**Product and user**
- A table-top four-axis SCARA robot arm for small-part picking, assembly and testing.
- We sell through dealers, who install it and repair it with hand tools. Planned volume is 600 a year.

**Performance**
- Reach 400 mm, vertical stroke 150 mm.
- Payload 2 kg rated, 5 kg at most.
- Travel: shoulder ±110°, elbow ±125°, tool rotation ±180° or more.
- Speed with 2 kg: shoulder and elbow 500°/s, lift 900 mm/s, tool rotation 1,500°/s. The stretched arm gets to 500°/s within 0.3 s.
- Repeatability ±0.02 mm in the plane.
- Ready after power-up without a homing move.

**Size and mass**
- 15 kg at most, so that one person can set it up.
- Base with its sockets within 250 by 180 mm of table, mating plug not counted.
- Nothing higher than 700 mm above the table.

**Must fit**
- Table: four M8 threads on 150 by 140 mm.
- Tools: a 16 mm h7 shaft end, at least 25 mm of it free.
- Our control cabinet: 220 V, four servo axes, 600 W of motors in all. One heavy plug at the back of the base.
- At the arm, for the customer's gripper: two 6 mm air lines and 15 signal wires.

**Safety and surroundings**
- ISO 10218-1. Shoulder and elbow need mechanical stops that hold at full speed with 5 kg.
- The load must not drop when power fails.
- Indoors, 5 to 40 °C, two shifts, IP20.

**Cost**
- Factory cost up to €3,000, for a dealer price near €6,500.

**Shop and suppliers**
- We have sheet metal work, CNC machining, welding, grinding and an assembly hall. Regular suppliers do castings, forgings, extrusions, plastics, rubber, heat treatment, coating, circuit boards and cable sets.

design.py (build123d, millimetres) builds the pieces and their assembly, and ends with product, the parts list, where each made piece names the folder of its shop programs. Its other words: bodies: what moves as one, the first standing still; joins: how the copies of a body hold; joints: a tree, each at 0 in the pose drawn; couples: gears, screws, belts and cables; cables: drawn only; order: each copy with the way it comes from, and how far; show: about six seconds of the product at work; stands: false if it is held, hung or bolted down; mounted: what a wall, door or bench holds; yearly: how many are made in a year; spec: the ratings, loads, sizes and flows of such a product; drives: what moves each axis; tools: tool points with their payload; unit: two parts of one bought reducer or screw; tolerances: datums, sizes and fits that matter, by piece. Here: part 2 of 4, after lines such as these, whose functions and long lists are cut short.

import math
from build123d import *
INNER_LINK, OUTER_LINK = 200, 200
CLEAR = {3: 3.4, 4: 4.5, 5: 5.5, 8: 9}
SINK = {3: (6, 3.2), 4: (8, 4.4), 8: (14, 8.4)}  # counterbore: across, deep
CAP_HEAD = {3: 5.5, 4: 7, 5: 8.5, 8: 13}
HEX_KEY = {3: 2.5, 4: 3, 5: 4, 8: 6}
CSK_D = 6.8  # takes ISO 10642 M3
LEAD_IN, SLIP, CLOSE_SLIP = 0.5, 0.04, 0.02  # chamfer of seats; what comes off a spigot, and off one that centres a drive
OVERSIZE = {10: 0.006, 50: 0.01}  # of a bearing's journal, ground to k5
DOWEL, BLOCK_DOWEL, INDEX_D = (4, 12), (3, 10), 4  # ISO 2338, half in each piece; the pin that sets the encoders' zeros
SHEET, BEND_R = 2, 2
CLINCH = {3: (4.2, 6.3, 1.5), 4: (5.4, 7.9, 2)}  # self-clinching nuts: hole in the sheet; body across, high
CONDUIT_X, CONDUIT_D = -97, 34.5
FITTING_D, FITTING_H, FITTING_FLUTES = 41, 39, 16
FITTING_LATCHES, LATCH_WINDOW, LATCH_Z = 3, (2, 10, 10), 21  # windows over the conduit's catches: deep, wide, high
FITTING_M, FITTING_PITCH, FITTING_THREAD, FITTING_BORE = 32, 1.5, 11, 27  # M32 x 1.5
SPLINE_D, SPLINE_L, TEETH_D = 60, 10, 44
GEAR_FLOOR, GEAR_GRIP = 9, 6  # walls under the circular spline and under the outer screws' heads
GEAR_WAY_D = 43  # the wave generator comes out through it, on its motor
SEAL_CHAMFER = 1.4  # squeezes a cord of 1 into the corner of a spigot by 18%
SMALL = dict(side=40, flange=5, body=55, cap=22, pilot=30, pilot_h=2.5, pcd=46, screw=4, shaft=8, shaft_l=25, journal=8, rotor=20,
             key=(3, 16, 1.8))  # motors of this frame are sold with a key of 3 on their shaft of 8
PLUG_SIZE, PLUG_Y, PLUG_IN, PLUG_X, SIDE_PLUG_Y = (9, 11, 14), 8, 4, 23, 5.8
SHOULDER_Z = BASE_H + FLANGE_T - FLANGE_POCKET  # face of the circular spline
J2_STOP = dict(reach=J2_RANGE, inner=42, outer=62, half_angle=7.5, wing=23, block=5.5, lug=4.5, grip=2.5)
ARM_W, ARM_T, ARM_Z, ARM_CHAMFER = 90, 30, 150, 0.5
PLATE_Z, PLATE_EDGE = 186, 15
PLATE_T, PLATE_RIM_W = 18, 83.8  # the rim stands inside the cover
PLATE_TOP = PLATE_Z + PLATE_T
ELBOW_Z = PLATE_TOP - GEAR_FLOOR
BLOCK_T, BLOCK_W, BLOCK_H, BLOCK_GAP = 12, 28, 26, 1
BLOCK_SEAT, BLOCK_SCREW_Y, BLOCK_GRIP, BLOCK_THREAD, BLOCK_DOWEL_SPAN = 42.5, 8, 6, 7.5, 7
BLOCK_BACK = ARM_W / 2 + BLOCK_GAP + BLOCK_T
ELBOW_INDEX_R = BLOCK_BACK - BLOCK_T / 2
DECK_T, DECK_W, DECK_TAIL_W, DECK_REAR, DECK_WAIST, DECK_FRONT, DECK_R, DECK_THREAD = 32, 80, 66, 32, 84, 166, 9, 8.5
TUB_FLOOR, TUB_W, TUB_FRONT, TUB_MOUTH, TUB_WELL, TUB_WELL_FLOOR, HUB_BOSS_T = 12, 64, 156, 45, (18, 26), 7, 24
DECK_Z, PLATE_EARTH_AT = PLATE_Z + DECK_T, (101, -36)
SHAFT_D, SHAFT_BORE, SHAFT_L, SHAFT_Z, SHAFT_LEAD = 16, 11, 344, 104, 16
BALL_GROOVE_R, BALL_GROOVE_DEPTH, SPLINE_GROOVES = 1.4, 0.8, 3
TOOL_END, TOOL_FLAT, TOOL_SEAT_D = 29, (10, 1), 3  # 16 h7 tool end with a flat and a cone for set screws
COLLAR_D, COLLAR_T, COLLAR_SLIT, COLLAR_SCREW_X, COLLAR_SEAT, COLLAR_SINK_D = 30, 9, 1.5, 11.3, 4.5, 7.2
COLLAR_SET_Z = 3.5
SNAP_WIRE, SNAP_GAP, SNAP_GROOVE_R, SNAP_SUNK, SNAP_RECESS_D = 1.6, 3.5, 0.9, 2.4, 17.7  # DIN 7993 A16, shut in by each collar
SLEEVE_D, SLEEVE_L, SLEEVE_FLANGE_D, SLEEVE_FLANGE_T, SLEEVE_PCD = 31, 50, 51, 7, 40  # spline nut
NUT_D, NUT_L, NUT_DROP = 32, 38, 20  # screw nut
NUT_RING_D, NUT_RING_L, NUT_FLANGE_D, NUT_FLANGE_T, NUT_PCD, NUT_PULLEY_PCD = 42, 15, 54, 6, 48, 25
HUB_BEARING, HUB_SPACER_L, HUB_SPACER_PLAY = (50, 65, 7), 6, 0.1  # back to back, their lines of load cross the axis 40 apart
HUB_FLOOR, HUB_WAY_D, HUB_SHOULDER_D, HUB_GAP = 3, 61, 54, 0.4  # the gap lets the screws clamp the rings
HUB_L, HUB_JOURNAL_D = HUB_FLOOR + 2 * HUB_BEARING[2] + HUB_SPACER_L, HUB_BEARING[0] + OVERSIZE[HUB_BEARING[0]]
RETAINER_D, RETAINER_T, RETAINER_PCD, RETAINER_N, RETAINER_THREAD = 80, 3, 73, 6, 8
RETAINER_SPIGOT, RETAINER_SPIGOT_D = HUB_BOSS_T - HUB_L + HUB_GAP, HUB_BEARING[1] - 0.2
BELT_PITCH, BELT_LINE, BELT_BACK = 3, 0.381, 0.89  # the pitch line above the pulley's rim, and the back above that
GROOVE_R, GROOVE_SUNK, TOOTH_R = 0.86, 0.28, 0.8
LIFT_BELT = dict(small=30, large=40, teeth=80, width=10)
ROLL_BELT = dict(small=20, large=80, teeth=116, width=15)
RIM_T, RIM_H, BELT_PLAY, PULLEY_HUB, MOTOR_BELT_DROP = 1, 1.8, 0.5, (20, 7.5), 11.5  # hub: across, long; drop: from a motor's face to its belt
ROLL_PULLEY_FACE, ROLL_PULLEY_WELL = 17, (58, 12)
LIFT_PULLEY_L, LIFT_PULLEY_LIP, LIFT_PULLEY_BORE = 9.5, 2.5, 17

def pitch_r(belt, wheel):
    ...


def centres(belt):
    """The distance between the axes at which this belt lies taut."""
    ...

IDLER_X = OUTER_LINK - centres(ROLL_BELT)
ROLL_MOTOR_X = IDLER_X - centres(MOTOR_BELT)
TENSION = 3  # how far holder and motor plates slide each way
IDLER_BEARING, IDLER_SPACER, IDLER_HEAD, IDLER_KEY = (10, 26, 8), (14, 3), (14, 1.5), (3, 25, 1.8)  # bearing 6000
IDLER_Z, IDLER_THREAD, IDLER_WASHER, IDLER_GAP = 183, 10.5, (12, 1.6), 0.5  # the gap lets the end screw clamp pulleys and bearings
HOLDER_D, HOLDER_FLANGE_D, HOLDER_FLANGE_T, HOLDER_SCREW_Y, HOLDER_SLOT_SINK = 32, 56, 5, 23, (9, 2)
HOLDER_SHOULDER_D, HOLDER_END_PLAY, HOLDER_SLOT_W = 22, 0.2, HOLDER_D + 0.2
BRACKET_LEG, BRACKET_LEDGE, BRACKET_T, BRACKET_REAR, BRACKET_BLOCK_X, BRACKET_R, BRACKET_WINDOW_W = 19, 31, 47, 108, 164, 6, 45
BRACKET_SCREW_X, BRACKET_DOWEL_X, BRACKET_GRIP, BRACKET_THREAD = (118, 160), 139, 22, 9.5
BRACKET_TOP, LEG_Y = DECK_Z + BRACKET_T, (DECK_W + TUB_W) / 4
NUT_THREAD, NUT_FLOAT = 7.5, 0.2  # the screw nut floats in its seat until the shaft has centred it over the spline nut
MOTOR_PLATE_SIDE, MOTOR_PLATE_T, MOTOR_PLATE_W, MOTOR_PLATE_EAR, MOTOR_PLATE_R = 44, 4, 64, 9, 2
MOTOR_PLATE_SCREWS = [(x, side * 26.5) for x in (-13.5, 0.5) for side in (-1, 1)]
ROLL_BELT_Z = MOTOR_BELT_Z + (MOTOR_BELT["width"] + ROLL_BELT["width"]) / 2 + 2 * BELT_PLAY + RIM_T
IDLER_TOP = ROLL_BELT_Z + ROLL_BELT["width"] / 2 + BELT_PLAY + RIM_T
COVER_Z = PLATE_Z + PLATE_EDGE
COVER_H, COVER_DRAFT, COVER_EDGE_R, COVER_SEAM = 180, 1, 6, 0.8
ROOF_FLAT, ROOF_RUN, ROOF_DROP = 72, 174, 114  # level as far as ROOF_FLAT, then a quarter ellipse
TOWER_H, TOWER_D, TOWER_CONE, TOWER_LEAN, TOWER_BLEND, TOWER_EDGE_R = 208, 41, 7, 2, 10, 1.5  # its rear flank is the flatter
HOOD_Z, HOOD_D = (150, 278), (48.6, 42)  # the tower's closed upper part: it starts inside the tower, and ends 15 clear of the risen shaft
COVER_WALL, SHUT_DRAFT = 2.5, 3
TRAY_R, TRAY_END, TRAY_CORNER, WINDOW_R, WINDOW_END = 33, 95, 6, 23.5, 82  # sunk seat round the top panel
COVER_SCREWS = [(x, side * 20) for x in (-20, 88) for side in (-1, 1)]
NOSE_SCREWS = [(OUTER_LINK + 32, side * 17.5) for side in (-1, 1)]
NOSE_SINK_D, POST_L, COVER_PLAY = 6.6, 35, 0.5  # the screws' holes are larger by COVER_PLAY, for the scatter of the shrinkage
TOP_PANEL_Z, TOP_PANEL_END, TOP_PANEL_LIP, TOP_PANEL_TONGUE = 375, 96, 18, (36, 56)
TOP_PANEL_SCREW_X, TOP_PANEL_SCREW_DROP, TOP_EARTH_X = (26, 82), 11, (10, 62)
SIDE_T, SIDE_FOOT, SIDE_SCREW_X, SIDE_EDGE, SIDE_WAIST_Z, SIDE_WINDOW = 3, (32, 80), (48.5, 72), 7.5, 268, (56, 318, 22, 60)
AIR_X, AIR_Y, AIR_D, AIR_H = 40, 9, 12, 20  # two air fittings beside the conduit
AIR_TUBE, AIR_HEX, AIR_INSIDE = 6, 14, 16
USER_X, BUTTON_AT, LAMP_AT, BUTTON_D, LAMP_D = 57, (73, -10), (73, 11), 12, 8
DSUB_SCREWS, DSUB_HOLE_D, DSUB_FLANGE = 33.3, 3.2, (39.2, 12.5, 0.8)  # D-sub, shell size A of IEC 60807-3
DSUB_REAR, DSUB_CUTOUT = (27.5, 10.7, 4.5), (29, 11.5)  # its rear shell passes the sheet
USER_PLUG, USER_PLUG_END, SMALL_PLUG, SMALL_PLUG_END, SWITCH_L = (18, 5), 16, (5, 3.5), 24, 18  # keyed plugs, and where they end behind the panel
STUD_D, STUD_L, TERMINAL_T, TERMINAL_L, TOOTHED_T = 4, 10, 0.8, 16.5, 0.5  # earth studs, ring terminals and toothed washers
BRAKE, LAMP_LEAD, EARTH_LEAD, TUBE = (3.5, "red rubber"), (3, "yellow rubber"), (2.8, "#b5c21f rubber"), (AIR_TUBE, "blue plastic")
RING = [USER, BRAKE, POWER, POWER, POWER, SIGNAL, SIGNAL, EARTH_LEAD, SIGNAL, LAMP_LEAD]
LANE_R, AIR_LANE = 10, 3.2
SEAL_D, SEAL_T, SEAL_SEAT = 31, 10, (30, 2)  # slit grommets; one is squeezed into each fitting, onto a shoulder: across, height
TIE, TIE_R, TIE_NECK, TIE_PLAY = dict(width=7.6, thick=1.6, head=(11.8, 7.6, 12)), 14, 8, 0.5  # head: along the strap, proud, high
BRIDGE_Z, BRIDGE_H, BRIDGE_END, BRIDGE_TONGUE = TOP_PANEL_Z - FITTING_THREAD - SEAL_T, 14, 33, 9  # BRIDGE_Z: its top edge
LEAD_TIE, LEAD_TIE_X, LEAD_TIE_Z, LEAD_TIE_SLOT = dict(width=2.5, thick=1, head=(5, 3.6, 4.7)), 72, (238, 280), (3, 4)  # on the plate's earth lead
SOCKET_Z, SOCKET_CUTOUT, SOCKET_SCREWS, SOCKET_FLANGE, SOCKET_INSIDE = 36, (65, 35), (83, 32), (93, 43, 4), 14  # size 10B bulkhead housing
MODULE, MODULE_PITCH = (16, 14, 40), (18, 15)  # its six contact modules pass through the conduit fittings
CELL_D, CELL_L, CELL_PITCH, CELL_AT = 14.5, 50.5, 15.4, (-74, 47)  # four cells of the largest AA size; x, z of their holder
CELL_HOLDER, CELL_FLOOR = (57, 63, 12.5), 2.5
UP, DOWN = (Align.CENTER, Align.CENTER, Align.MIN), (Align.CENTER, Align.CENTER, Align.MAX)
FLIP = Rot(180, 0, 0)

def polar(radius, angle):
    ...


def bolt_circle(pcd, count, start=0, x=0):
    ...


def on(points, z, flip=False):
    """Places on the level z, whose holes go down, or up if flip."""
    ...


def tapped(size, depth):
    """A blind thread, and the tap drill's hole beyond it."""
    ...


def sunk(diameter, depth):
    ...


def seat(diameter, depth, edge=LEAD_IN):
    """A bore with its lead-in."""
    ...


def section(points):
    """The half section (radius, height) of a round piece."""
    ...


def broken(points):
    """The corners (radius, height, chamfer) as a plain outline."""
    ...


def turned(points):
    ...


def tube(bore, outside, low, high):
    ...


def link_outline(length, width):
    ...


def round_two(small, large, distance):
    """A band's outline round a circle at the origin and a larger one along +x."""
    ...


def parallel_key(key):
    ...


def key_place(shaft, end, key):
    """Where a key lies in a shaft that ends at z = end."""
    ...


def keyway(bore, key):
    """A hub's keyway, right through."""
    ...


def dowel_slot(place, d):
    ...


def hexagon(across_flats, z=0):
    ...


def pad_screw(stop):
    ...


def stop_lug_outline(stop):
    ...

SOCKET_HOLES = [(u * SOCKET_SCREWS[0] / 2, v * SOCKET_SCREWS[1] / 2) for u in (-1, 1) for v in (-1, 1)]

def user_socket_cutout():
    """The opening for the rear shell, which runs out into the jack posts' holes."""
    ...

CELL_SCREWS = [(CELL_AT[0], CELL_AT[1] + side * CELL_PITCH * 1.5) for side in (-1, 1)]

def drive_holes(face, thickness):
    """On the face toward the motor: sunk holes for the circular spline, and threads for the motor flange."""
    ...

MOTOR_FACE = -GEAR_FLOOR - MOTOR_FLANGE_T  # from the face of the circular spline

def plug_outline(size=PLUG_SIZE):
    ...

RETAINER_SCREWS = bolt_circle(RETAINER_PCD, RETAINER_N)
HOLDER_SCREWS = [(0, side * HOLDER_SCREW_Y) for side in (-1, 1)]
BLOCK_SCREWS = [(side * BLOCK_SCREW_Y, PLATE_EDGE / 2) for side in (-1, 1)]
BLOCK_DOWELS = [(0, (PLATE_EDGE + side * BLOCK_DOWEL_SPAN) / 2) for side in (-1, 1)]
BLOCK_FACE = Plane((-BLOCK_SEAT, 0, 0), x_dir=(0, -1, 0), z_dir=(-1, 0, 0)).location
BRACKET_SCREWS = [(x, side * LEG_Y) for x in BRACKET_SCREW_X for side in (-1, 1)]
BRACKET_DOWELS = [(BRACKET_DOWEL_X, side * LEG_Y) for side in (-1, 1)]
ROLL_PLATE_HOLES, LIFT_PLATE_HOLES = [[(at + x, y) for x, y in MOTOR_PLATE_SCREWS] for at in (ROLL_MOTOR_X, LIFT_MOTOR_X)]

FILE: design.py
SIDE_FACES = [Plane.XZ.offset(DECK_TAIL_W / 2).location, Plane((0, DECK_TAIL_W / 2, 0), x_dir=(1, 0, 0), z_dir=(0, 1, 0)).location]
SIDE_SCREW_Z = (PLATE_T + DECK_T) / 2


def side_places(points):
    """Places (x, z) on the two faces that carry the harness brackets."""
    return [face * Pos(x, way * z) for face, way in zip(SIDE_FACES, (1, -1)) for x, z in points]


def plate_outline():
    with BuildSketch() as outline:
        add(link_outline(OUTER_LINK, ARM_W))
        with Locations((-BLOCK_SEAT, 0)):
            Rectangle(ARM_W, ARM_W, align=(Align.MAX, Align.CENTER), mode=Mode.SUBTRACT)
    return outline.sketch


def deck_outline():
    """Its tail is narrower by the harness brackets, which stand on the plate beside it."""
    step = (DECK_W - DECK_TAIL_W) / 2
    half = [(OUTER_LINK, DECK_W / 2), (DECK_WAIST + step, DECK_W / 2), (DECK_WAIST, DECK_TAIL_W / 2), (DECK_REAR, DECK_TAIL_W / 2)]
    with BuildSketch() as outline:
        Polygon(*half, *[(x, -y) for x, y in half[::-1]], align=None)
        fillet([v for v in outline.vertices() if DECK_REAR < v.X < OUTER_LINK], DECK_R)
        with Locations((OUTER_LINK, 0)):
            Circle(DECK_W / 2)
    return outline.sketch


def tub_outline():
    """Round the roll motor's belt wherever it is slid, and on to the hub's boss."""
    with BuildSketch() as outline:
        with Locations((ROLL_MOTOR_X - TENSION, 0)):
            add(round_two(TUB_WELL[1] / 2, TUB_W / 2, IDLER_X - ROLL_MOTOR_X))
        with Locations((TUB_FRONT, 0)):
            Rectangle(TUB_FRONT - IDLER_X + TENSION, TUB_W, align=(Align.MAX, Align.CENTER))
        fillet(outline.vertices().group_by(Axis.X)[-1], DECK_R)
    return outline.sketch


def tub_well():
    """For the hub of the roll motor's pulley, which is lowered into its belt at the front end."""
    with BuildSketch() as well:
        with Locations((ROLL_MOTOR_X - TENSION + TUB_WELL[0] / 2, 0)):
            SlotCenterToCenter(*TUB_WELL)
    return well.sketch


def lane(rear, front, width, radius=DECK_R):
    """A pocket along the arm."""
    with BuildSketch() as outline:
        with Locations(((rear + front) / 2, 0)):
            RectangleRounded(front - rear, width, radius)
    return outline.sketch


def tub_mouth():
    return lane(DECK_REAR - 2 * DECK_R, IDLER_X, TUB_MOUTH)


def nose_room():
    """All that lies ahead of the deck's ribs and the bracket's legs."""
    return lane(DECK_FRONT, OUTER_LINK + DECK_W / 2 + DECK_R, DECK_W + 2 * DECK_R)


def between_legs(rear):
    return lane(rear - 2 * DECK_R, DECK_FRONT + 2 * DECK_R, TUB_W)


def make_outer_arm_plate():
    with BuildPart() as plate:
        extrude(plate_outline(), PLATE_EDGE)
        chamfer(plate.edges().group_by(Axis.Z)[0], ARM_CHAMFER)
        extrude(Pos(0, 0, PLATE_EDGE) * link_outline(OUTER_LINK, PLATE_RIM_W), PLATE_T - PLATE_EDGE)
        extrude(Pos(0, 0, PLATE_T) * deck_outline(), DECK_T - PLATE_T)
        extrude(stop_lug_outline(J2_STOP), J2_STOP["lug"], dir=(0, 0, -1))
        for pocket, floor in ((nose_room(), HUB_BOSS_T), (between_legs(TUB_FRONT), HUB_BOSS_T), (tub_mouth(), PLATE_T), (tub_outline(), TUB_FLOOR),
                              (tub_well(), TUB_WELL_FLOOR)):
            extrude(Pos(0, 0, floor) * pocket, DECK_T, mode=Mode.SUBTRACT)
        with Locations((*pad_screw(J2_STOP), TUB_WELL_FLOOR)):
            sunk(3, TUB_WELL_FLOOR)
        with Locations(FLIP):  # elbow gear
            seat(SPLINE_D, ELBOW_Z - PLATE_Z)
        with Locations((0, 0, PLATE_T)):
            seat(GEAR_WAY_D, GEAR_FLOOR, SEAL_CHAMFER)
        drive_holes(Pos(0, 0, PLATE_T), GEAR_FLOOR)
        with Locations((OUTER_LINK, 0, HUB_BOSS_T)):  # spline hub
            seat(HUB_BEARING[1], HUB_BOSS_T - HUB_FLOOR)
            sunk(HUB_WAY_D, HUB_BOSS_T)
            with Locations(*RETAINER_SCREWS):
                tapped(3, RETAINER_THREAD)
        with BuildSketch():  # the idler's holder and its screws slide here
            with Locations((IDLER_X, 0)):
                SlotCenterToCenter(2 * TENSION, HOLDER_SLOT_W)
                with Locations(*HOLDER_SCREWS):
                    SlotCenterToCenter(2 * TENSION, CLEAR[4])
        extrude(amount=TUB_FLOOR, mode=Mode.SUBTRACT)
        with BuildSketch():
            with Locations((IDLER_X, 0)), Locations(*HOLDER_SCREWS):
                SlotCenterToCenter(2 * TENSION, HOLDER_SLOT_SINK[0])
        extrude(amount=HOLDER_SLOT_SINK[1], mode=Mode.SUBTRACT)
        with Locations(*on(BRACKET_SCREWS, 0, flip=True)):
            sunk(CLEAR[4], DECK_T)
            sunk(SINK[4][0], DECK_T - BRACKET_GRIP)
        with Locations(*on(BRACKET_DOWELS, DECK_T)):
            sunk(DOWEL[0], DOWEL[1] / 2)
        with Locations(*on(ROLL_PLATE_HOLES + [PLATE_EARTH_AT], DECK_T)):
            tapped(4, DECK_THREAD)
        with Locations(*side_places([(x, SIDE_SCREW_Z) for x in SIDE_SCREW_X])):
            sunk(4, (DECK_TAIL_W - TUB_MOUTH) / 2 + 1)
        with Locations(BLOCK_FACE):
            with Locations(*BLOCK_SCREWS):
                tapped(4, BLOCK_THREAD)
            with Locations(*BLOCK_DOWELS):
                sunk(BLOCK_DOWEL[0], BLOCK_DOWEL[1] / 2)
    return plate.part


def make_index_block():
    """With the arm straight, a pin through it drops into the inner arm's slot. Origin: foot of the face on the plate."""
    back, step = BLOCK_BACK - BLOCK_SEAT, BLOCK_BACK - BLOCK_SEAT - BLOCK_T
    with BuildPart() as block:
        Box(back, BLOCK_W, PLATE_EDGE, align=(Align.MAX, Align.CENTER, Align.MIN))
        with Locations((-step, 0, 0)):
            Box(BLOCK_T, BLOCK_W, BLOCK_H, align=(Align.MAX, Align.CENTER, Align.MIN))
        with Locations((BLOCK_SEAT - ELBOW_INDEX_R, 0, BLOCK_H)):
            sunk(INDEX_D, BLOCK_H)
        with Locations(Pos(BLOCK_SEAT - back, 0, 0) * BLOCK_FACE), Locations(*BLOCK_SCREWS):
            sunk(CLEAR[4], back)
            sunk(SINK[4][0], back - BLOCK_GRIP)
        with Locations(Plane.YZ), Locations(BLOCK_DOWELS[0]):
            sunk(BLOCK_DOWEL[0], BLOCK_DOWEL[1] / 2 + LEAD_IN)
        extrude(Plane.YZ * dowel_slot(BLOCK_DOWELS[1], BLOCK_DOWEL[0]), -BLOCK_DOWEL[1] / 2 - LEAD_IN, mode=Mode.SUBTRACT)
    return block.part


NUT_SCREWS = bolt_circle(NUT_PCD, 6, 0, OUTER_LINK)
NUT_SEAT_D = NUT_RING_D + 2 * NUT_FLOAT


def bracket_outline():
    with BuildSketch() as outline:
        with Locations((OUTER_LINK, 0)):
            Circle(DECK_W / 2)
            Rectangle(OUTER_LINK - BRACKET_REAR, DECK_W, align=(Align.MAX, Align.CENTER))
    return outline.sketch


def bracket_step():
    """What is cut down to the ledges, on which the lift motor's plate slides in from behind."""
    return lane(BRACKET_REAR - 2 * BRACKET_R, BRACKET_BLOCK_X, DECK_TAIL_W, BRACKET_R)


def bracket_channel():
    """The way of the lift belt and its pulleys, under the motor plate and the nut. It is open to the rear."""
    with BuildSketch() as channel:
        with Locations((OUTER_LINK, 0)):
            Circle(BRACKET_WINDOW_W / 2)
            Rectangle(OUTER_LINK - BRACKET_REAR + 2 * BRACKET_R, BRACKET_WINDOW_W, align=(Align.MAX, Align.CENTER))
        fillet(channel.vertices().group_by(Axis.X)[0], 1.5 * BRACKET_R)
    return channel.sketch


def make_nut_bracket():
    with BuildPart() as bracket:
        extrude(bracket_outline(), BRACKET_T)
        extrude(Pos(0, 0, BRACKET_LEDGE) * bracket_step(), BRACKET_T, mode=Mode.SUBTRACT)
        for pocket, depth in ((nose_room(), BRACKET_LEG), (between_legs(BRACKET_REAR), BRACKET_LEG), (bracket_channel(), BRACKET_LEDGE)):
            extrude(pocket, depth, mode=Mode.SUBTRACT)
        with Locations((OUTER_LINK, 0, BRACKET_T)):
            seat(NUT_SEAT_D, BRACKET_T, 0.3)
        with Locations(*on(NUT_SCREWS + NOSE_SCREWS, BRACKET_T)):
            tapped(3, NUT_THREAD)
        with Locations(*on(BRACKET_SCREWS, 0, flip=True)):
            tapped(4, BRACKET_THREAD)
        with Locations(*on(BRACKET_DOWELS[:1], 0, flip=True)):
            sunk(DOWEL[0], DOWEL[1] / 2 + LEAD_IN)
        extrude(dowel_slot(BRACKET_DOWELS[1], DOWEL[0]), DOWEL[1] / 2 + LEAD_IN, mode=Mode.SUBTRACT)
        with Locations(*on(LIFT_PLATE_HOLES, BRACKET_LEDGE)):
            sunk(4, BRACKET_LEDGE - BRACKET_LEG)
    return bracket.part


def motor_plate_outline():
    with BuildSketch() as outline:
        Rectangle(MOTOR_PLATE_SIDE, MOTOR_PLATE_SIDE)
        with Locations((MOTOR_PLATE_EAR, 0)):
            Rectangle(MOTOR_PLATE_SIDE / 2 + MOTOR_PLATE_EAR, MOTOR_PLATE_W, align=(Align.MAX, Align.CENTER))
        fillet(outline.vertices(), MOTOR_PLATE_R)
        Circle(SMALL["pilot"] / 2 + 0.15, mode=Mode.SUBTRACT)
        with Locations(*MOTOR_PLATE_SCREWS):
            SlotCenterToCenter(2 * TENSION, CLEAR[4], mode=Mode.SUBTRACT)
    return outline.sketch


def make_motor_plate():
    with BuildPart() as plate:
        extrude(motor_plate_outline(), MOTOR_PLATE_T)
        with Locations(*on(bolt_circle(SMALL["pcd"], 4, 45), MOTOR_PLATE_T)):
            sunk(SMALL["screw"], MOTOR_PLATE_T)
    return plate.part


# ================================================================ ball screw spline, hub and collars
SNAP_RINGS_Z = (TOOL_END + SNAP_SUNK, SHAFT_L - SNAP_SUNK)


def make_ball_screw_spline_shaft():
    """The straight grooves run out at the top only, so the shaft goes into its nuts from below."""
    track = SHAFT_D / 2 + BALL_GROOVE_R - BALL_GROOVE_DEPTH
    helix = Edge.make_helix(SHAFT_LEAD, SHAFT_LEAD, track)
    with BuildPart() as turn:
        with BuildSketch(Plane.XZ):
            with Locations((track, 0)):
                Circle(BALL_GROOVE_R)
        sweep(path=helix, is_frenet=True)
    with BuildPart() as shaft:
        with Locations(Rot(0, 0, 25)):
            Cylinder(SHAFT_D / 2, SHAFT_L, align=UP)
        for k in range(-1, SHAFT_L // SHAFT_LEAD + 1):
            add(Pos(0, 0, k * SHAFT_LEAD + 5) * turn.part, mode=Mode.SUBTRACT)
        with Locations(*on(bolt_circle(SHAFT_D + 1, SPLINE_GROOVES, 90), SHAFT_L)):
            sunk(2, SHAFT_L - TOOL_END)
        with Locations(*[(0, 0, z) for z in SNAP_RINGS_Z]):
            Torus(SHAFT_D / 2 + SNAP_GROOVE_R - SNAP_WIRE / 2, SNAP_GROOVE_R, mode=Mode.SUBTRACT)
        with Locations((0, SHAFT_D / 2 - TOOL_FLAT[1], 1.5 * TOOL_FLAT[0])):
            Box(SHAFT_D, 2, TOOL_FLAT[0], align=(Align.CENTER, Align.MIN, Align.CENTER), mode=Mode.SUBTRACT)
        with Locations(Pos(-SHAFT_D / 2, 0, 1.8 * TOOL_FLAT[0]) * Rot(0, 90, 0)):
            Cone(TOOL_SEAT_D / 2, 0, TOOL_SEAT_D / 2, align=UP, mode=Mode.SUBTRACT)
        Hole(SHAFT_BORE / 2)
    return shaft.part


SLEEVE_SCREWS = bolt_circle(SLEEVE_PCD, 4, 45)
PULLEY_SCREWS = bolt_circle(NUT_PULLEY_PCD, 4, 45)


def make_spline_nut():
    r, bore, top = SLEEVE_D / 2 - 0.01, SHAFT_D / 2 + 0.02, SLEEVE_L - SLEEVE_FLANGE_T
    with BuildPart() as nut:
        revolve(section(broken([(bore, -SLEEVE_FLANGE_T), (SLEEVE_FLANGE_D / 2, -SLEEVE_FLANGE_T, LEAD_IN), (SLEEVE_FLANGE_D / 2, 0), (r, 0),
                                (r, top, LEAD_IN), (bore, top)])), Axis.Z)
        with Locations(*on(bolt_circle(SHAFT_D + 1, SPLINE_GROOVES, 90), top - 5)):  # rows of balls in the straight grooves
            Cylinder(0.96, SLEEVE_L - 10, align=DOWN)
        with Locations(*on(SLEEVE_SCREWS, -SLEEVE_FLANGE_T, flip=True)):
            sunk(CLEAR[4], SLEEVE_FLANGE_T)
            sunk(*SINK[4])
    return nut.part


def nut_race(radius):
    return [point for z in (-NUT_RING_L + 5, 0) for point in ((radius, z - 2), (radius + 2, z), (radius, z + 2))]


def make_screw_nut():
    r, bore = NUT_D / 2 - 0.01, SHAFT_D / 2 + 0.02
    with BuildPart() as nut:
        revolve(section(broken([(bore, -NUT_DROP), (r, -NUT_DROP, 0.3), *nut_race(r), (r, NUT_L - NUT_DROP, LEAD_IN), (bore, NUT_L - NUT_DROP)])),
                Axis.Z)
        with Locations(*on(PULLEY_SCREWS, -NUT_DROP, flip=True)):
            sunk(3, 7)
    return nut.part


def make_screw_nut_bearing():
    r, bore = NUT_RING_D / 2 - 0.01, NUT_D / 2 + 0.03
    with BuildPart() as ring:
        revolve(section(broken([(bore, -NUT_RING_L), (r, -NUT_RING_L, LEAD_IN), (r, 0), (NUT_FLANGE_D / 2, 0),
                                (NUT_FLANGE_D / 2, NUT_FLANGE_T, LEAD_IN), (bore, NUT_FLANGE_T), *nut_race(bore)[::-1]])), Axis.Z)
        with Locations(*on(bolt_circle(NUT_PCD, 6), NUT_FLANGE_T)):
            sunk(CLEAR[3], NUT_FLANGE_T)
    return ring.part


SNAP_RECESS_Z = COLLAR_T - SNAP_SUNK - SNAP_WIRE / 2
COLLAR = [(SHAFT_D / 2, 0, 0.3), (COLLAR_D / 2, 0, LEAD_IN), (COLLAR_D / 2, COLLAR_T, LEAD_IN), (SNAP_RECESS_D / 2, COLLAR_T, 0.3),
          (SNAP_RECESS_D / 2, SNAP_RECESS_Z), (SHAFT_D / 2, SNAP_RECESS_Z)]
COLLAR_SCREW_AT = Pos(COLLAR_SCREW_X, -COLLAR_SEAT, COLLAR_T / 2) * Rot(90, 0, 0)
COLLAR_SET_AT = Pos(0, -SHAFT_D / 2, COLLAR_SET_Z) * Rot(90, 0, 0)


def make_snap_ring():
    gap = math.degrees(2 * math.asin(SNAP_GAP / SHAFT_D))
    with BuildPart() as ring:
        Torus(SHAFT_D / 2, SNAP_WIRE / 2, major_angle=360 - gap, rotation=(0, 0, gap / 2))
    return ring.part


def make_stop_collar():
    """The face on z = 0 meets the cushion, and the floor of the recess passes the blow on to the snap ring."""
    with BuildPart() as collar:
        revolve(section(broken(COLLAR)), Axis.Z)
        Box(COLLAR_D, COLLAR_SLIT, COLLAR_T, align=(Align.MIN, Align.CENTER, Align.MIN), mode=Mode.SUBTRACT)
        with Locations(COLLAR_SCREW_AT):
            sunk(4, COLLAR_D)
            sunk(CLEAR[4], COLLAR_SEAT)
            Cylinder(COLLAR_SINK_D / 2, COLLAR_D, align=UP, mode=Mode.SUBTRACT)
        with Locations(COLLAR_SET_AT):
            Cylinder(1.5, COLLAR_D - SHAFT_D + 1, mode=Mode.SUBTRACT)
    return collar.part


SPLINE_HUB = [(SLEEVE_D / 2, 0, LEAD_IN), (HUB_WAY_D / 2 - 0.5, 0, LEAD_IN), (HUB_WAY_D / 2 - 0.5, HUB_FLOOR - 0.5),
              (HUB_SHOULDER_D / 2, HUB_FLOOR - 0.5), (HUB_SHOULDER_D / 2, HUB_FLOOR), (HUB_JOURNAL_D / 2, HUB_FLOOR),
              (HUB_JOURNAL_D / 2, HUB_L - HUB_GAP, LEAD_IN), (SLEEVE_D / 2, HUB_L - HUB_GAP, LEAD_IN)]
RETAINER = [(HUB_WAY_D / 2, -RETAINER_SPIGOT), (RETAINER_SPIGOT_D / 2, -RETAINER_SPIGOT, 0.3), (RETAINER_SPIGOT_D / 2, 0), (RETAINER_D / 2, 0),
            (RETAINER_D / 2, RETAINER_T, 0.3), (HUB_WAY_D / 2, RETAINER_T)]


def make_spline_hub():
    with BuildPart() as hub:
        revolve(section(broken(SPLINE_HUB)), Axis.Z)
        with Locations(*on(SLEEVE_SCREWS, HUB_L)):
            sunk(4, HUB_L)
    return hub.part


INNER_SPACER, OUTER_SPACER = (HUB_BEARING[0] + HUB_SPACER_PLAY, HUB_SHOULDER_D), (HUB_WAY_D, HUB_BEARING[1] - HUB_SPACER_PLAY)  # bore, outside


def make_hub_inner_spacer():
    """Ground to length together with the outer one, so that the bearings keep the preload that they are matched for."""
    return tube(*INNER_SPACER, 0, HUB_SPACER_L)


def make_hub_outer_spacer():
    return tube(*OUTER_SPACER, 0, HUB_SPACER_L)


def make_bearing_retainer():
    with BuildPart() as ring:
        revolve(section(broken(RETAINER)), Axis.Z)
        with Locations(*on(RETAINER_SCREWS, RETAINER_T)):
            sunk(CLEAR[3], RETAINER_T)
    return ring.part


def bearing_ring(size, outer):
    """One ring of a sealed ball bearing."""
    bore, outside, width = size
    r, rib = bore / 2 + 0.16 * (outside - bore) + (0.04 if outer else 0), (outside - bore) / 20
    track = [(r, width / 2 - rib), (r - rib, width / 2), (r, width / 2 + rib)]
    if outer:
        return turned([(r, 0), (outside / 2, 0, 0.3), (outside / 2, width, 0.3), (r, width), *track[::-1]])
    return turned([(bore / 2, 0, 0.3), (r, 0), *track, (r, width), (bore / 2, width, 0.3)])


# ================================================================ pulleys, belts and the idler
def tip_r(belt, wheel):
    return pitch_r(belt, wheel) - BELT_LINE


def grooves(belt, wheel):
    with BuildSketch() as gaps:
        with PolarLocations(tip_r(belt, wheel) - GROOVE_SUNK, belt[wheel]):
            Circle(GROOVE_R)
    return gaps.sketch


ROLL_PULLEY_Z = PLATE_Z + HUB_L
ROLL_PULLEY_NECK = ROLL_BELT_Z - ROLL_PULLEY_FACE / 2 - ROLL_PULLEY_Z
ROLL_PULLEY_L = ROLL_PULLEY_NECK + ROLL_PULLEY_FACE
ROLL_PULLEY_WEB = ROLL_PULLEY_L - ROLL_PULLEY_WELL[1]


def make_roll_pulley():
    r, well = tip_r(ROLL_BELT, "large"), ROLL_PULLEY_WELL[0] / 2
    with BuildPart() as pulley:
        revolve(section(broken([(SLEEVE_D / 2, 0, LEAD_IN), (HUB_SHOULDER_D / 2, 0), (HUB_SHOULDER_D / 2, ROLL_PULLEY_NECK), (r, ROLL_PULLEY_NECK),
                                (r, ROLL_PULLEY_L), (well, ROLL_PULLEY_L, LEAD_IN), (well, ROLL_PULLEY_WEB), (SLEEVE_D / 2, ROLL_PULLEY_WEB)])), Axis.Z)
        extrude(grooves(ROLL_BELT, "large"), ROLL_PULLEY_L, mode=Mode.SUBTRACT)
        with Locations(*on(SLEEVE_SCREWS, ROLL_PULLEY_WEB)):
            sunk(CLEAR[4], ROLL_PULLEY_WEB)
    return pulley.part


def make_lift_pulley():
    r, bore = tip_r(LIFT_BELT, "large"), LIFT_PULLEY_BORE / 2
    with BuildPart() as pulley:
        revolve(section(broken([(bore, -LIFT_PULLEY_L), (r, -LIFT_PULLEY_L), (r, LIFT_PULLEY_LIP), (NUT_D / 2, LIFT_PULLEY_LIP, 0.3), (NUT_D / 2, 0),
                                (bore, 0)])), Axis.Z)
        extrude(grooves(LIFT_BELT, "large"), LIFT_PULLEY_L, both=True, mode=Mode.SUBTRACT)
        with Locations(*on(PULLEY_SCREWS, -LIFT_PULLEY_L, flip=True)):
            sunk(CLEAR[3], LIFT_PULLEY_L)
            sunk(*SINK[3])
    return pulley.part


def set_screw_places(belt, outside):
    """Two set screws in the hub of a motor's pulley: one on the key, one square to it."""
    z, key = -(belt["width"] / 2 + BELT_PLAY + RIM_T + PULLEY_HUB[1] / 2), SMALL["key"]
    return [Rot(0, 0, turn) * Pos(SMALL["shaft"] / 2 + proud + outside, 0, z) * Rot(0, 90, 0) for turn, proud in ((0, key[0] - key[2]), (90, 0))]


def keyed_pulley(belt, wheel, on_motor):
    """With the belt's middle on z = 0. The small ones have flanges, and those of the motors a hub below."""
    r, half = tip_r(belt, wheel), belt["width"] / 2 + BELT_PLAY
    bore, key = (SMALL["shaft"], SMALL["key"]) if on_motor else (IDLER_BEARING[0], IDLER_KEY)
    with BuildPart() as pulley:
        Cylinder(r, 2 * half)
        extrude(grooves(belt, wheel), half, both=True, mode=Mode.SUBTRACT)
        if wheel == "small":
            with Locations((0, 0, half + RIM_T / 2), (0, 0, -half - RIM_T / 2)):
                Cylinder(r + RIM_H, RIM_T)
        if on_motor:
            with Locations((0, 0, -half - RIM_T)):
                Cylinder(PULLEY_HUB[0] / 2, PULLEY_HUB[1], align=DOWN)
            with Locations(*set_screw_places(belt, -1)):
                Cylinder(1.5, PULLEY_HUB[0], align=UP, mode=Mode.SUBTRACT)
        Hole(bore / 2)
        keyway(bore, key)
    return pulley.part


def toothed_belt(belt):
    """Round its small pulley at the origin and its large one along +x, with its middle on z = 0."""
    small, large, c, h = pitch_r(belt, "small"), pitch_r(belt, "large"), centres(belt), -BELT_LINE - GROOVE_SUNK
    lean = math.asin((large - small) / c)
    wrap, run = large * (math.pi / 2 + lean), c * math.cos(lean)
    nx, ny = -math.sin(lean), math.cos(lean)

    def tooth(s):  # s along the upper half of the pitch line, from the far side of the large pulley
        if s < wrap:
            return c + (large + h) * math.cos(s / large), (large + h) * math.sin(s / large)
        if s < wrap + run:
            return c + (large + h) * nx - (s - wrap) * ny, (large + h) * ny + (s - wrap) * nx
        angle = math.pi / 2 + lean + (s - wrap - run) / small
        return (small + h) * math.cos(angle), (small + h) * math.sin(angle)

    upper, land = [tooth(k * BELT_PITCH) for k in range(belt["teeth"] // 2 + 1)], 0.01 - BELT_LINE
    with BuildPart() as band:
        with BuildSketch():
            add(round_two(small + BELT_BACK, large + BELT_BACK, c))
            add(round_two(small + land, large + land, c), mode=Mode.SUBTRACT)
            with Locations(*upper, *[(x, -y) for x, y in upper[1:-1]]):
                Circle(TOOTH_R)
        extrude(amount=belt["width"] / 2, both=True)
    return band.part


IDLER_L = IDLER_TOP - IDLER_GAP - IDLER_Z  # from the underside of the lower bearing
IDLER_STEP = IDLER_BEARING[2] + IDLER_SPACER[1]
IDLER_JOURNAL = (IDLER_BEARING[0] + OVERSIZE[IDLER_BEARING[0]], IDLER_STEP + IDLER_BEARING[2])  # across, long
IDLER_END_D = IDLER_BEARING[0] - CLOSE_SLIP  # bearings and pulleys slip over it
IDLER_KEY_AT = key_place(IDLER_BEARING[0], IDLER_L, IDLER_KEY)
IDLER_SHAFT = [(0, -IDLER_HEAD[1]), (IDLER_HEAD[0] / 2, -IDLER_HEAD[1]), (IDLER_HEAD[0] / 2, 0), (IDLER_JOURNAL[0] / 2, 0),
               (IDLER_JOURNAL[0] / 2, IDLER_JOURNAL[1]), (IDLER_END_D / 2, IDLER_JOURNAL[1]), (IDLER_END_D / 2, IDLER_L, LEAD_IN), (0, IDLER_L)]
IDLER_SPACER_RING = [(IDLER_BEARING[0] / 2 + 0.1, 0), (IDLER_SPACER[0] / 2, 0), (IDLER_SPACER[0] / 2, IDLER_SPACER[1]),
                     (IDLER_BEARING[0] / 2 + 0.1, IDLER_SPACER[1])]
HOLDER_Z = PLATE_Z + TUB_FLOOR
HOLDER_DROP = HOLDER_Z - IDLER_Z
HOLDER_SHOULDER = (IDLER_BEARING[2] + HOLDER_END_PLAY - HOLDER_DROP, IDLER_STEP - HOLDER_DROP)  # it stands between the two outer rings
IDLER_HOLDER = [(IDLER_BEARING[1] / 2, -HOLDER_DROP, LEAD_IN), (HOLDER_D / 2, -HOLDER_DROP, LEAD_IN), (HOLDER_D / 2, 0), (HOLDER_FLANGE_D / 2, 0),
                (HOLDER_FLANGE_D / 2, HOLDER_FLANGE_T), (IDLER_BEARING[1] / 2, HOLDER_FLANGE_T, LEAD_IN), (IDLER_BEARING[1] / 2, HOLDER_SHOULDER[1]),
                (HOLDER_SHOULDER_D / 2, HOLDER_SHOULDER[1]), (HOLDER_SHOULDER_D / 2, HOLDER_SHOULDER[0]), (IDLER_BEARING[1] / 2, HOLDER_SHOULDER[0])]


def make_idler_shaft():
    with BuildPart() as shaft:
        revolve(section(broken(IDLER_SHAFT)), Axis.Z)
        add(IDLER_KEY_AT * parallel_key(IDLER_KEY), mode=Mode.SUBTRACT)
        with Locations((0, 0, IDLER_L)):
            tapped(4, IDLER_THREAD)
    return shaft.part


def make_idler_spacer():
    return turned(IDLER_SPACER_RING)


def holder_flange_outline():
    with BuildSketch() as outline:
        Circle(HOLDER_FLANGE_D / 2)
        Rectangle(HOLDER_D + 2, 2 * HOLDER_FLANGE_D, mode=Mode.INTERSECT)
    return outline.sketch


def make_idler_holder():
    with BuildPart() as holder:
        revolve(section(broken(IDLER_HOLDER)), Axis.Z)
        extrude(holder_flange_outline(), HOLDER_DROP, both=True, mode=Mode.INTERSECT)
        with Locations(*on(HOLDER_SCREWS, HOLDER_FLANGE_T)):
            sunk(4, HOLDER_FLANGE_T)
    return holder.part


# ================================================================ top panel and cover
TOP_AIR_AT = [(AIR_X, side * AIR_Y) for side in (-1, 1)]
SIDE_SCREWS = [(x, PLATE_Z + SIDE_SCREW_Z) for x in SIDE_SCREW_X] + [(x, TOP_PANEL_Z - TOP_PANEL_SCREW_DROP) for x in TOP_PANEL_SCREW_X]
BRIDGE_SCREW = (TOP_PANEL_SCREW_X[0], BRIDGE_Z - BRIDGE_H / 2)
LIP_NUTS = side_places([(x, -TOP_PANEL_SCREW_DROP) for x in TOP_PANEL_SCREW_X])
LIP_STUDS = [side_places([(x, -TOP_PANEL_SCREW_DROP)])[k] for x, k in zip(TOP_EARTH_X, (1, 0))]  # in the far lip and in the near one


def top_panel_tongue():
    with BuildSketch() as tongue:
        Circle(TOP_PANEL_TONGUE[0])
        Rectangle(TOP_PANEL_TONGUE[0], TOP_PANEL_TONGUE[1], align=(Align.MAX, Align.CENTER), mode=Mode.INTERSECT)
    return tongue.sketch


def top_panel_openings():
    with BuildSketch() as openings:
        Circle(FITTING_M / 2 + 0.15)
        with Locations(*TOP_AIR_AT):
            Circle(AIR_D / 2 + 0.15)
        with Locations((USER_X, 0)):
            add(user_socket_cutout(), rotation=90)
        with Locations(*COVER_SCREWS):
            Circle(CLINCH[4][0] / 2)
        with Locations(BUTTON_AT):
            Circle(BUTTON_D / 2 + 0.1)
        with Locations(LAMP_AT):
            Circle(LAMP_D / 2 + 0.1)
    return openings.sketch

def make_top_panel():
    """A channel, open downward, with its top face on z = 0 and the conduit's hole on the elbow's axis."""
    with BuildPart() as panel:
        with BuildSketch(Plane.YZ) as channel:
            Rectangle(DECK_TAIL_W, TOP_PANEL_LIP, align=(Align.CENTER, Align.MAX))
            fillet(channel.vertices().group_by(Axis.Y)[-1], BEND_R + SHEET)
            with Locations((0, -SHEET)):
                RectangleRounded(DECK_TAIL_W - 2 * SHEET, 2 * TOP_PANEL_LIP, BEND_R, align=(Align.CENTER, Align.MAX), mode=Mode.SUBTRACT)
        extrude(amount=TOP_PANEL_END)
        extrude(top_panel_tongue(), -SHEET)
        extrude(top_panel_openings(), -SHEET, mode=Mode.SUBTRACT)
        with Locations(*LIP_NUTS):
            sunk(CLINCH[4][0], SHEET)
        with Locations(*LIP_STUDS):
            sunk(STUD_D, SHEET)
    return panel.part


def harness_bracket_outline():
    """x from the elbow, y up from the plate. It stands on its lower edge, which keeps it upright."""
    (rear, front), (top_rear, top_front), top = SIDE_FOOT, TOP_PANEL_SCREW_X, TOP_PANEL_Z - SHEET - PLATE_TOP
    waist, shoulder = SIDE_WAIST_Z - PLATE_TOP, top - TOP_PANEL_LIP
    with BuildSketch() as outline:
        Polygon((rear, 0), (front, 0), (front, waist), (top_front + SIDE_EDGE, shoulder), (top_front + SIDE_EDGE, top), (top_rear - SIDE_EDGE, top),
                (top_rear - SIDE_EDGE, shoulder), (rear, waist), align=None)
        fillet([v for v in outline.vertices() if v.Y > 1], 3)
        fillet(outline.vertices().group_by(Axis.Y)[0], 1)
        with Locations((SIDE_WINDOW[0], SIDE_WINDOW[1] - PLATE_TOP)):
            RectangleRounded(*SIDE_WINDOW[2:], 6, mode=Mode.SUBTRACT)
        with Locations(*[(x, z - PLATE_TOP) for x, z in SIDE_SCREWS + [BRIDGE_SCREW]]):
            Circle(CLEAR[4] / 2, mode=Mode.SUBTRACT)
        with Locations(*[(LEAD_TIE_X, z - PLATE_TOP) for z in LEAD_TIE_Z]), GridLocations(2 * LEAD_TIE_SLOT[0], 1, 2, 1):
            RectangleRounded(*LEAD_TIE_SLOT, 0.5, mode=Mode.SUBTRACT)
    return outline.sketch


def make_harness_bracket():
    with BuildPart() as bracket:
        extrude(harness_bracket_outline(), SIDE_T)
    return bracket.part


def bridge_tongue():
    """The tie goes round it. The bridge stops the tie from below, and the fitting's end stops its grommet from above."""
    with BuildSketch() as tongue:
        Rectangle(TIE_NECK, BRIDGE_TONGUE, align=(Align.CENTER, Align.MIN))
        fillet(tongue.vertices().group_by(Axis.Y)[-1], 1)
    return tongue.sketch


def make_harness_bridge():
    """A strap between the harness brackets, which passes behind the leads. Origin: the elbow's axis, level with its top edge."""
    with BuildPart() as bridge:
        with BuildSketch() as strap:
            with Locations((BRIDGE_END, 0)):
                Rectangle(BRIDGE_END + TIE_R + SHEET, DECK_TAIL_W, align=(Align.MAX, Align.CENTER))
            fillet(strap.vertices().group_by(Axis.X)[0], BEND_R + SHEET)
            with Locations((-TIE_R, 0)):
                RectangleRounded(2 * BRIDGE_END, DECK_TAIL_W - 2 * SHEET, BEND_R, align=(Align.MIN, Align.CENTER), mode=Mode.SUBTRACT)
        extrude(amount=-BRIDGE_H)
        extrude(Plane.YZ.offset(-TIE_R) * bridge_tongue(), -SHEET)
        with Locations(*side_places([(BRIDGE_SCREW[0], -BRIDGE_H / 2)])):
            sunk(CLINCH[4][0], SHEET)
    return bridge.part


def cover_body(wall=0):
    """The cover's outside, or with a wall its inside: a drafted shell under a falling roof, and the shaft's tower."""
    eaves, tower_l = COVER_H - ROOF_DROP, TOWER_H - COVER_H / 2
    slope = math.tan(math.radians(TOWER_CONE))
    with BuildPart() as body:
        extrude(link_outline(OUTER_LINK, ARM_W - 2 * wall), COVER_H + 10, taper=COVER_DRAFT)
        with BuildSketch(Plane.XZ):
            with BuildLine():
                EllipticalCenterArc((ROOF_FLAT, eaves), ROOF_RUN - wall, ROOF_DROP - wall, start_angle=0, arc_size=90)
                Polyline((ROOF_FLAT, COVER_H - wall), (-ARM_W, COVER_H - wall), (-ARM_W, -5), (ROOF_FLAT + ROOF_RUN - wall, -5),
                         (ROOF_FLAT + ROOF_RUN - wall, eaves))
            make_face()
        extrude(amount=ARM_W, both=True, mode=Mode.INTERSECT)
        roof = [e for f in body.faces() if f.normal_at().Z > 0.3 for e in f.edges()]
        fillet([e for e in roof if roof.count(e) == 1], COVER_EDGE_R - wall)
        with Locations(Pos(OUTER_LINK, 0, TOWER_H) * Rot(0, TOWER_LEAN, 0)):
            Cone(TOWER_D / 2 - wall + slope * tower_l, TOWER_D / 2 - wall - slope * tower_l, 2 * tower_l)
        split(bisect_by=Plane.XY.offset(TOWER_H - wall), keep=Keep.BOTTOM)
        tower = next(f for f in body.faces().filter_by(GeomType.CONE) if f.bounding_box().max.Z > COVER_H + 10)
        fillet([e for e in tower.edges() if e.bounding_box().size.Y > 5 and e.bounding_box().max.Z < COVER_H + 10], TOWER_BLEND + wall)
        with Locations(Pos(OUTER_LINK, 0, HOOD_Z[0]) * Rot(0, 0, 90)):
            Cone(HOOD_D[0] / 2 - wall, HOOD_D[1] / 2 - wall, HOOD_Z[1] - wall - HOOD_Z[0], align=UP)
        if not wall:
            fillet(body.edges().sort_by(Axis.Z)[-1], TOWER_EDGE_R)
    return body.part


def tray_outline(radius, end, z):
    with BuildSketch(Plane.XY.offset(z)) as outline:
        Circle(radius)
        Rectangle(end, 2 * radius, align=(Align.MIN, Align.CENTER))
        fillet(outline.vertices().group_by(Axis.X)[-1], TRAY_CORNER)
    return outline.sketch


TRAY_Z, NOSE_Z = TOP_PANEL_Z - COVER_Z, BRACKET_TOP + POST_L - COVER_Z  # undersides of the cover's seats


def cover_outside():
    """The outside, less what the cavity's steel forms: the sunk seats and all openings."""
    with BuildPart() as outside:
        add(cover_body())
        extrude(tray_outline(TRAY_R, TRAY_END, TRAY_Z + COVER_WALL), 6, taper=-SHUT_DRAFT, mode=Mode.SUBTRACT)
        extrude(tray_outline(WINDOW_R, WINDOW_END, TRAY_Z), COVER_WALL, taper=-SHUT_DRAFT, mode=Mode.SUBTRACT)
        with Locations(*on(COVER_SCREWS, TRAY_Z + COVER_WALL)):
            sunk(CLEAR[4] + COVER_PLAY, COVER_WALL)
        with Locations(*on(NOSE_SCREWS, NOSE_Z + COVER_WALL)):
            Cone(NOSE_SINK_D / 2, NOSE_SINK_D / 2 + 0.5, 30, align=UP, mode=Mode.SUBTRACT)
            sunk(CLEAR[3] + COVER_PLAY, COVER_WALL)
        split(bisect_by=Plane.XY.offset(COVER_SEAM))
    return outside.part


def cover_inside():
    """The room under the cover, less the pads of its seats."""
    with BuildPart() as room:
        add(cover_body(COVER_WALL))
        extrude(tray_outline(TRAY_R + COVER_WALL - 0.3, TRAY_END + COVER_WALL, TRAY_Z), 6, taper=-SHUT_DRAFT, mode=Mode.SUBTRACT)
        for x, y in NOSE_SCREWS:
            with BuildSketch(Pos(x, y, NOSE_Z) * Rot(0, 0, math.degrees(math.atan2(y, x - OUTER_LINK)))):
                with Locations((5, 0)):
                    SlotCenterToCenter(10, NOSE_SINK_D + 3.6)
            extrude(amount=30, taper=-COVER_DRAFT, mode=Mode.SUBTRACT)
    return room.part


def make_cover():
    with BuildPart() as cover:
        add(cover_outside())
        add(cover_inside(), mode=Mode.SUBTRACT)
    return cover.part


# ================================================================ fittings, sockets and cells: the panel's face on z = 0
def make_conduit_fitting():
    """Its grommet lies on a shoulder, and the conduit's end shuts it in."""
    r, neck, seat_r, shoulder, mouth = FITTING_D / 2, CONDUIT_D / 2 + 0.2, SEAL_SEAT[0] / 2, SEAL_SEAT[1], SEAL_SEAT[1] + SEAL_T
    with BuildPart() as fitting:
        revolve(section(broken([(FITTING_BORE / 2, -FITTING_THREAD, 1), (FITTING_M / 2, -FITTING_THREAD, 0.8), (FITTING_M / 2, 0), (r - 0.5, 0),
                                (r - 0.5, 9, 0.5), (r - 2, 9), (r - 2, 11), (r, 11, 0.8), (r, FITTING_H - 3, 0.8),
                                (r - 1.2, FITTING_H - 3), (r - 1.2, FITTING_H, 0.5), (neck, FITTING_H), (neck, mouth),
                                (seat_r, mouth, LEAD_IN), (seat_r, shoulder), (FITTING_BORE / 2, shoulder)])), Axis.Z)
        with Locations(*on(bolt_circle(FITTING_D + 2.4, FITTING_FLUTES), FITTING_H - 8)):
            sunk(4.4, FITTING_H - 20)
        with PolarLocations(r, 6):  # spanner flats
            Box(3.6, 16, 8, align=UP, mode=Mode.SUBTRACT)
        with Locations((0, 0, LATCH_Z)), PolarLocations(r, FITTING_LATCHES):
            Box(*LATCH_WINDOW, align=(Align.MAX, Align.CENTER, Align.MIN), mode=Mode.SUBTRACT)
    return fitting.part


LANE_GAP = (2 * math.pi * LANE_R - sum(d for d, _ in RING)) / len(RING)
LANE_ARCS = [sum(d + LANE_GAP for d, _ in RING[:k]) + (lead[0] - RING[0][0]) / 2 for k, lead in enumerate(RING)]
LANES = [polar(LANE_R, 180 + math.degrees(arc / LANE_R)) for arc in LANE_ARCS]
AIR_LANES = [(0, side * AIR_LANE) for side in (-1, 1)]


def make_cable_seal():
    with BuildPart() as seal:
        Cylinder(SEAL_D / 2, SEAL_T, align=UP)
        for (d, _), lane in zip(RING + [TUBE, TUBE], LANES + AIR_LANES):
            with Locations(lane):
                Hole(d / 2)
    return seal.part


def tie_loop(radius, neck, reach):
    """What a tie closes round: a bundle on the origin, and a neck of sheet whose back lies at y = reach."""
    corner = (neck / 2, reach)
    x, y = polar(radius, math.degrees(math.atan2(reach, neck / 2) - math.acos(radius / math.hypot(*corner))))
    with BuildSketch() as loop:
        with BuildLine():
            Polyline((x, y), corner, (-neck / 2, reach), (-x, y))
            ThreePointArc((-x, y), (0, -radius), (x, y))
        make_face()
    return loop.sketch


def cable_tie(size, radius, neck, reach, head_turn):
    """Drawn closed, with its tail cut off and the strap's middle on z = 0."""
    with BuildPart() as tie:
        with BuildSketch():
            offset(tie_loop(radius, neck, reach), size["thick"])
            add(tie_loop(radius, neck, reach), mode=Mode.SUBTRACT)
        extrude(amount=size["width"] / 2, both=True)
        with Locations(Rot(0, 0, head_turn) * Pos(0, -radius - size["thick"] / 2)):
            Box(*size["head"], align=(Align.CENTER, Align.MAX, Align.CENTER))
    return tie.part


def hex_nut(thread, across_flats, height):
    with BuildPart() as nut:
        extrude(hexagon(across_flats), height)
        Hole(thread / 2)
    return nut.part


def make_earth_stud():
    return turned([(0, 0), (STUD_D / 2, 0), (STUD_D / 2, STUD_L, LEAD_IN), (0, STUD_L)])


def make_earth_nut():
    with BuildPart() as nut:
        extrude(hexagon(7), 3.2)
        Cylinder(3.2, 5, align=UP)  # the collar with its nylon ring
        Hole(STUD_D / 2)
    return nut.part


def clinch_nut(size):
    shank, body, height = CLINCH[size]
    return turned([(size / 2, -0.9), (shank / 2, -0.9), (shank / 2, 0), (body / 2, 0), (body / 2, height), (size / 2, height)])


def make_air_fitting():
    with BuildPart() as body:
        revolve(section(broken([(AIR_TUBE / 2 + 0.05, 2 - AIR_INSIDE), (AIR_D / 2, 2 - AIR_INSIDE, LEAD_IN), (AIR_D / 2, AIR_H - 2.5, LEAD_IN),
                                (AIR_TUBE / 2 + 0.05, AIR_H - 2.5)])), Axis.Z)
        with BuildSketch():
            add(hexagon(AIR_HEX))
            Circle(AIR_D / 2 - 1, mode=Mode.SUBTRACT)
        extrude(amount=5)
    return body.part


def make_air_fitting_collars():
    with BuildPart() as collars:
        for z, way in ((AIR_H - 2.5, 1), (2 - AIR_INSIDE, -1)):
            add(turned([(AIR_TUBE / 2 + 0.05, z), (4, z), (4, z + way), (5.2, z + way), (5.2, z + 2.5 * way), (AIR_TUBE / 2 + 0.05, z + 2.5 * way)]))
    return collars.part


def make_user_socket():
    with BuildPart() as socket:
        with BuildSketch():
            RectangleRounded(*DSUB_FLANGE[:2], 1)
            with GridLocations(DSUB_SCREWS, 1, 2, 1):
                Circle(DSUB_HOLE_D / 2, mode=Mode.SUBTRACT)
        extrude(amount=DSUB_FLANGE[2])
        for length, width, height in ((24.7, 7.9, 6.3), (*DSUB_REAR[:2], -DSUB_REAR[2])):
            with BuildSketch() as shell:
                Trapezoid(length + 0.7, width, 80)
                fillet(shell.vertices(), 2.5)
            extrude(amount=height)
        with Locations((0, 0, -DSUB_REAR[2])):  # the header at its back
            Box(USER_PLUG[0] + 2, USER_PLUG[1] + 2, PLUG_IN, align=DOWN)
        extrude(Pos(0, 0, -DSUB_REAR[2]) * plug_outline(USER_PLUG), -PLUG_IN, mode=Mode.SUBTRACT)
        with Locations(*on([(2.74 * (k - (count - 1) / 2), y) for count, y in ((8, -1.42), (7, 1.42)) for k in range(count)], 6.3)):
            sunk(1.1, 4)
    return socket.part


def back_plug(size, floor, end, boot):
    """A keyed plug behind a panel, from its socket's floor to its end."""
    with BuildPart() as plug:
        extrude(Pos(0, 0, -floor) * plug_outline(size), -2 * PLUG_IN)
        with Locations((0, 0, -end)):
            Cylinder(boot / 2, end - floor - PLUG_IN - 1, align=UP)
    return plug.part


MODULES = [((k % 3 - 1) * MODULE_PITCH[0], (k // 3 - 0.5) * MODULE_PITCH[1]) for k in range(6)]


def make_contact_module():
    with BuildPart() as module:
        Box(*MODULE, align=UP)
        with Locations((0, 0, MODULE[2])), GridLocations(3.6, 6, 4, 2):
            sunk(2.2, 6)
    return module.part


def make_main_socket():
    length, width, thick = SOCKET_FLANGE
    with BuildPart() as socket:
        with BuildSketch():
            RectangleRounded(length, width, 4)
            with Locations(*SOCKET_HOLES):
                Circle(CLEAR[4] / 2, mode=Mode.SUBTRACT)
        extrude(amount=thick)
        with BuildSketch():
            RectangleRounded(length - 20, width, 4)
        extrude(amount=28)
        with Locations((0, 0, 20)), GridLocations(50, 1, 2, 1):  # pins of the locking levers
            Cylinder(2.5, width + 8, rotation=(90, 0, 0))
        with Locations((0, 0, 28)):
            Box(length - 28, width - 8, 12, align=DOWN, mode=Mode.SUBTRACT)
        Box(SOCKET_CUTOUT[0] - 5, SOCKET_CUTOUT[1] - 3, SOCKET_INSIDE / 2, align=DOWN)  # the frame
        with Locations(*on(MODULES, -SOCKET_INSIDE)):
            Box(*MODULE, align=UP, mode=Mode.SUBTRACT)
    return socket.part


def with_socket(profile):
    """A round body with a small keyed socket in its back."""
    with BuildPart() as body:
        revolve(section(broken(profile)), Axis.Z)
        extrude(Pos(0, 0, -SWITCH_L) * plug_outline(SMALL_PLUG), PLUG_IN, mode=Mode.SUBTRACT)
    return body.part


def make_brake_release_button():
    return with_socket([(0, -SWITCH_L), (5, -SWITCH_L), (5, -12), (BUTTON_D / 2, -12), (BUTTON_D / 2, 0), (7, 0), (7, 1.5, 0.8), (4.6, 1.5), (4.6, 1),
                        (4.4, 1), (4.4, 1.8), (0, 1.8)])


def make_status_lamp():
    return with_socket([(0, -SWITCH_L), (LAMP_D / 2, -SWITCH_L, 0.4), (LAMP_D / 2, 0), (5, 0), (5, 1.5, 0.5), (2.5, 1.5), (2.5, 2.5, 0.8), (0, 2.5)])


def make_earth_terminal():
    with BuildPart() as terminal:
        with BuildSketch():
            Circle(4)
            Rectangle(7, 2.8, align=(Align.MIN, Align.CENTER))
            Circle(2.15, mode=Mode.SUBTRACT)
        extrude(amount=TERMINAL_T)
        with Locations(Pos(TERMINAL_L, 0, 2) * Rot(0, 90, 0)):
            Cylinder(2, 10, align=DOWN)
    return terminal.part


CELL_PLACES = [Pos(-CELL_L / 2, (k - 1.5) * CELL_PITCH, CELL_FLOOR + CELL_D / 2) * Rot(0, 90, 0) for k in range(4)]


def make_cell_holder():
    with BuildPart() as holder:
        Box(*CELL_HOLDER, align=UP)
        with Locations(*CELL_PLACES):
            Cylinder(CELL_D / 2, CELL_L, align=UP, mode=Mode.SUBTRACT)
        with Locations((0, 0, CELL_FLOOR + CELL_D / 4)), GridLocations(CELL_L * 2 / 3, 1, 2, 1):  # the clips stand free in the middle
            Box(CELL_L / 3, CELL_HOLDER[1], CELL_HOLDER[2], align=UP, mode=Mode.SUBTRACT)
        with Locations(*on([(0, z - CELL_AT[1]) for _, z in CELL_SCREWS], CELL_FLOOR - 0.2)):
            Cylinder(CSK_D / 2, CELL_D / 2, align=UP, mode=Mode.SUBTRACT)
            CounterSinkHole(CLEAR[3] / 2, CSK_D / 2, counter_sink_angle=90)
    return holder.part


def make_lithium_cell():
    return turned([(0, 0), (CELL_D / 2, 0, 0.4), (CELL_D / 2, CELL_L - 1.2, 0.4), (2.5, CELL_L - 1.2), (2.5, CELL_L), (0, CELL_L)])


# ================================================================ screws: the face that bears on z = 0, the shank toward -z
def screw(size, length, head, key):
    """head: its corners (radius, height) from the shank outward; key: the socket, across flats and deep."""
    with BuildPart() as part:
        revolve(section(broken([(0, -length), (size / 2, -length, 0.12 * size), *head, (0, head[-1][1])])), Axis.Z)
        extrude(hexagon(key[0], head[-1][1]), -key[1], mode=Mode.SUBTRACT)
    return part.part


def cap_screw(size, length):
    return screw(size, length, [(size / 2, 0), (CAP_HEAD[size] / 2, 0), (CAP_HEAD[size] / 2, size, size / 10)], (HEX_KEY[size], 0.55 * size))


def button_screw(size, length):
    r, h = 0.95 * size, 0.55 * size
    return screw(size, length, [(size / 2, 0), (r, 0), (r, 0.15 * h), (0.9 * r, 0.42 * h), (0.7 * r, 0.76 * h), (0.42 * r, h)],
                 (HEX_KEY[size] - 0.5, 0.35 * size))


def countersunk_screw(length):
    return screw(3, length, [(1.5, -1.86), (3.36, 0)], (2, 1.3))


def set_screw(length):
    return screw(3, length, [(1.5, 0)], (1.5, 1.5))


def dowel(d, length):
    return turned([(0, 0), (d / 2, 0, d / 10), (d / 2, length, d / 10), (0, length)])


def standoff(length, stud):
    with BuildPart() as post:
        extrude(hexagon(5.5), length)
        Cylinder(1.5, stud, align=DOWN)
        with Locations((0, 0, length)):
            sunk(3, min(length - 0.5, 8))
    return post.part


# ================================================================ where the units stand
ELBOW = Pos(INNER_LINK, 0, 0)  # the outer arm's frame
QUILL = Pos(INNER_LINK + OUTER_LINK, 0, 0)
GEARS = [Pos(0, 0, SHOULDER_Z), ELBOW * Pos(0, 0, ELBOW_Z) * FLIP]
ARM_MOTORS = [gear * Pos(0, 0, MOTOR_FACE) for gear in GEARS]
BACKWARD = Rot(0, 0, 180)
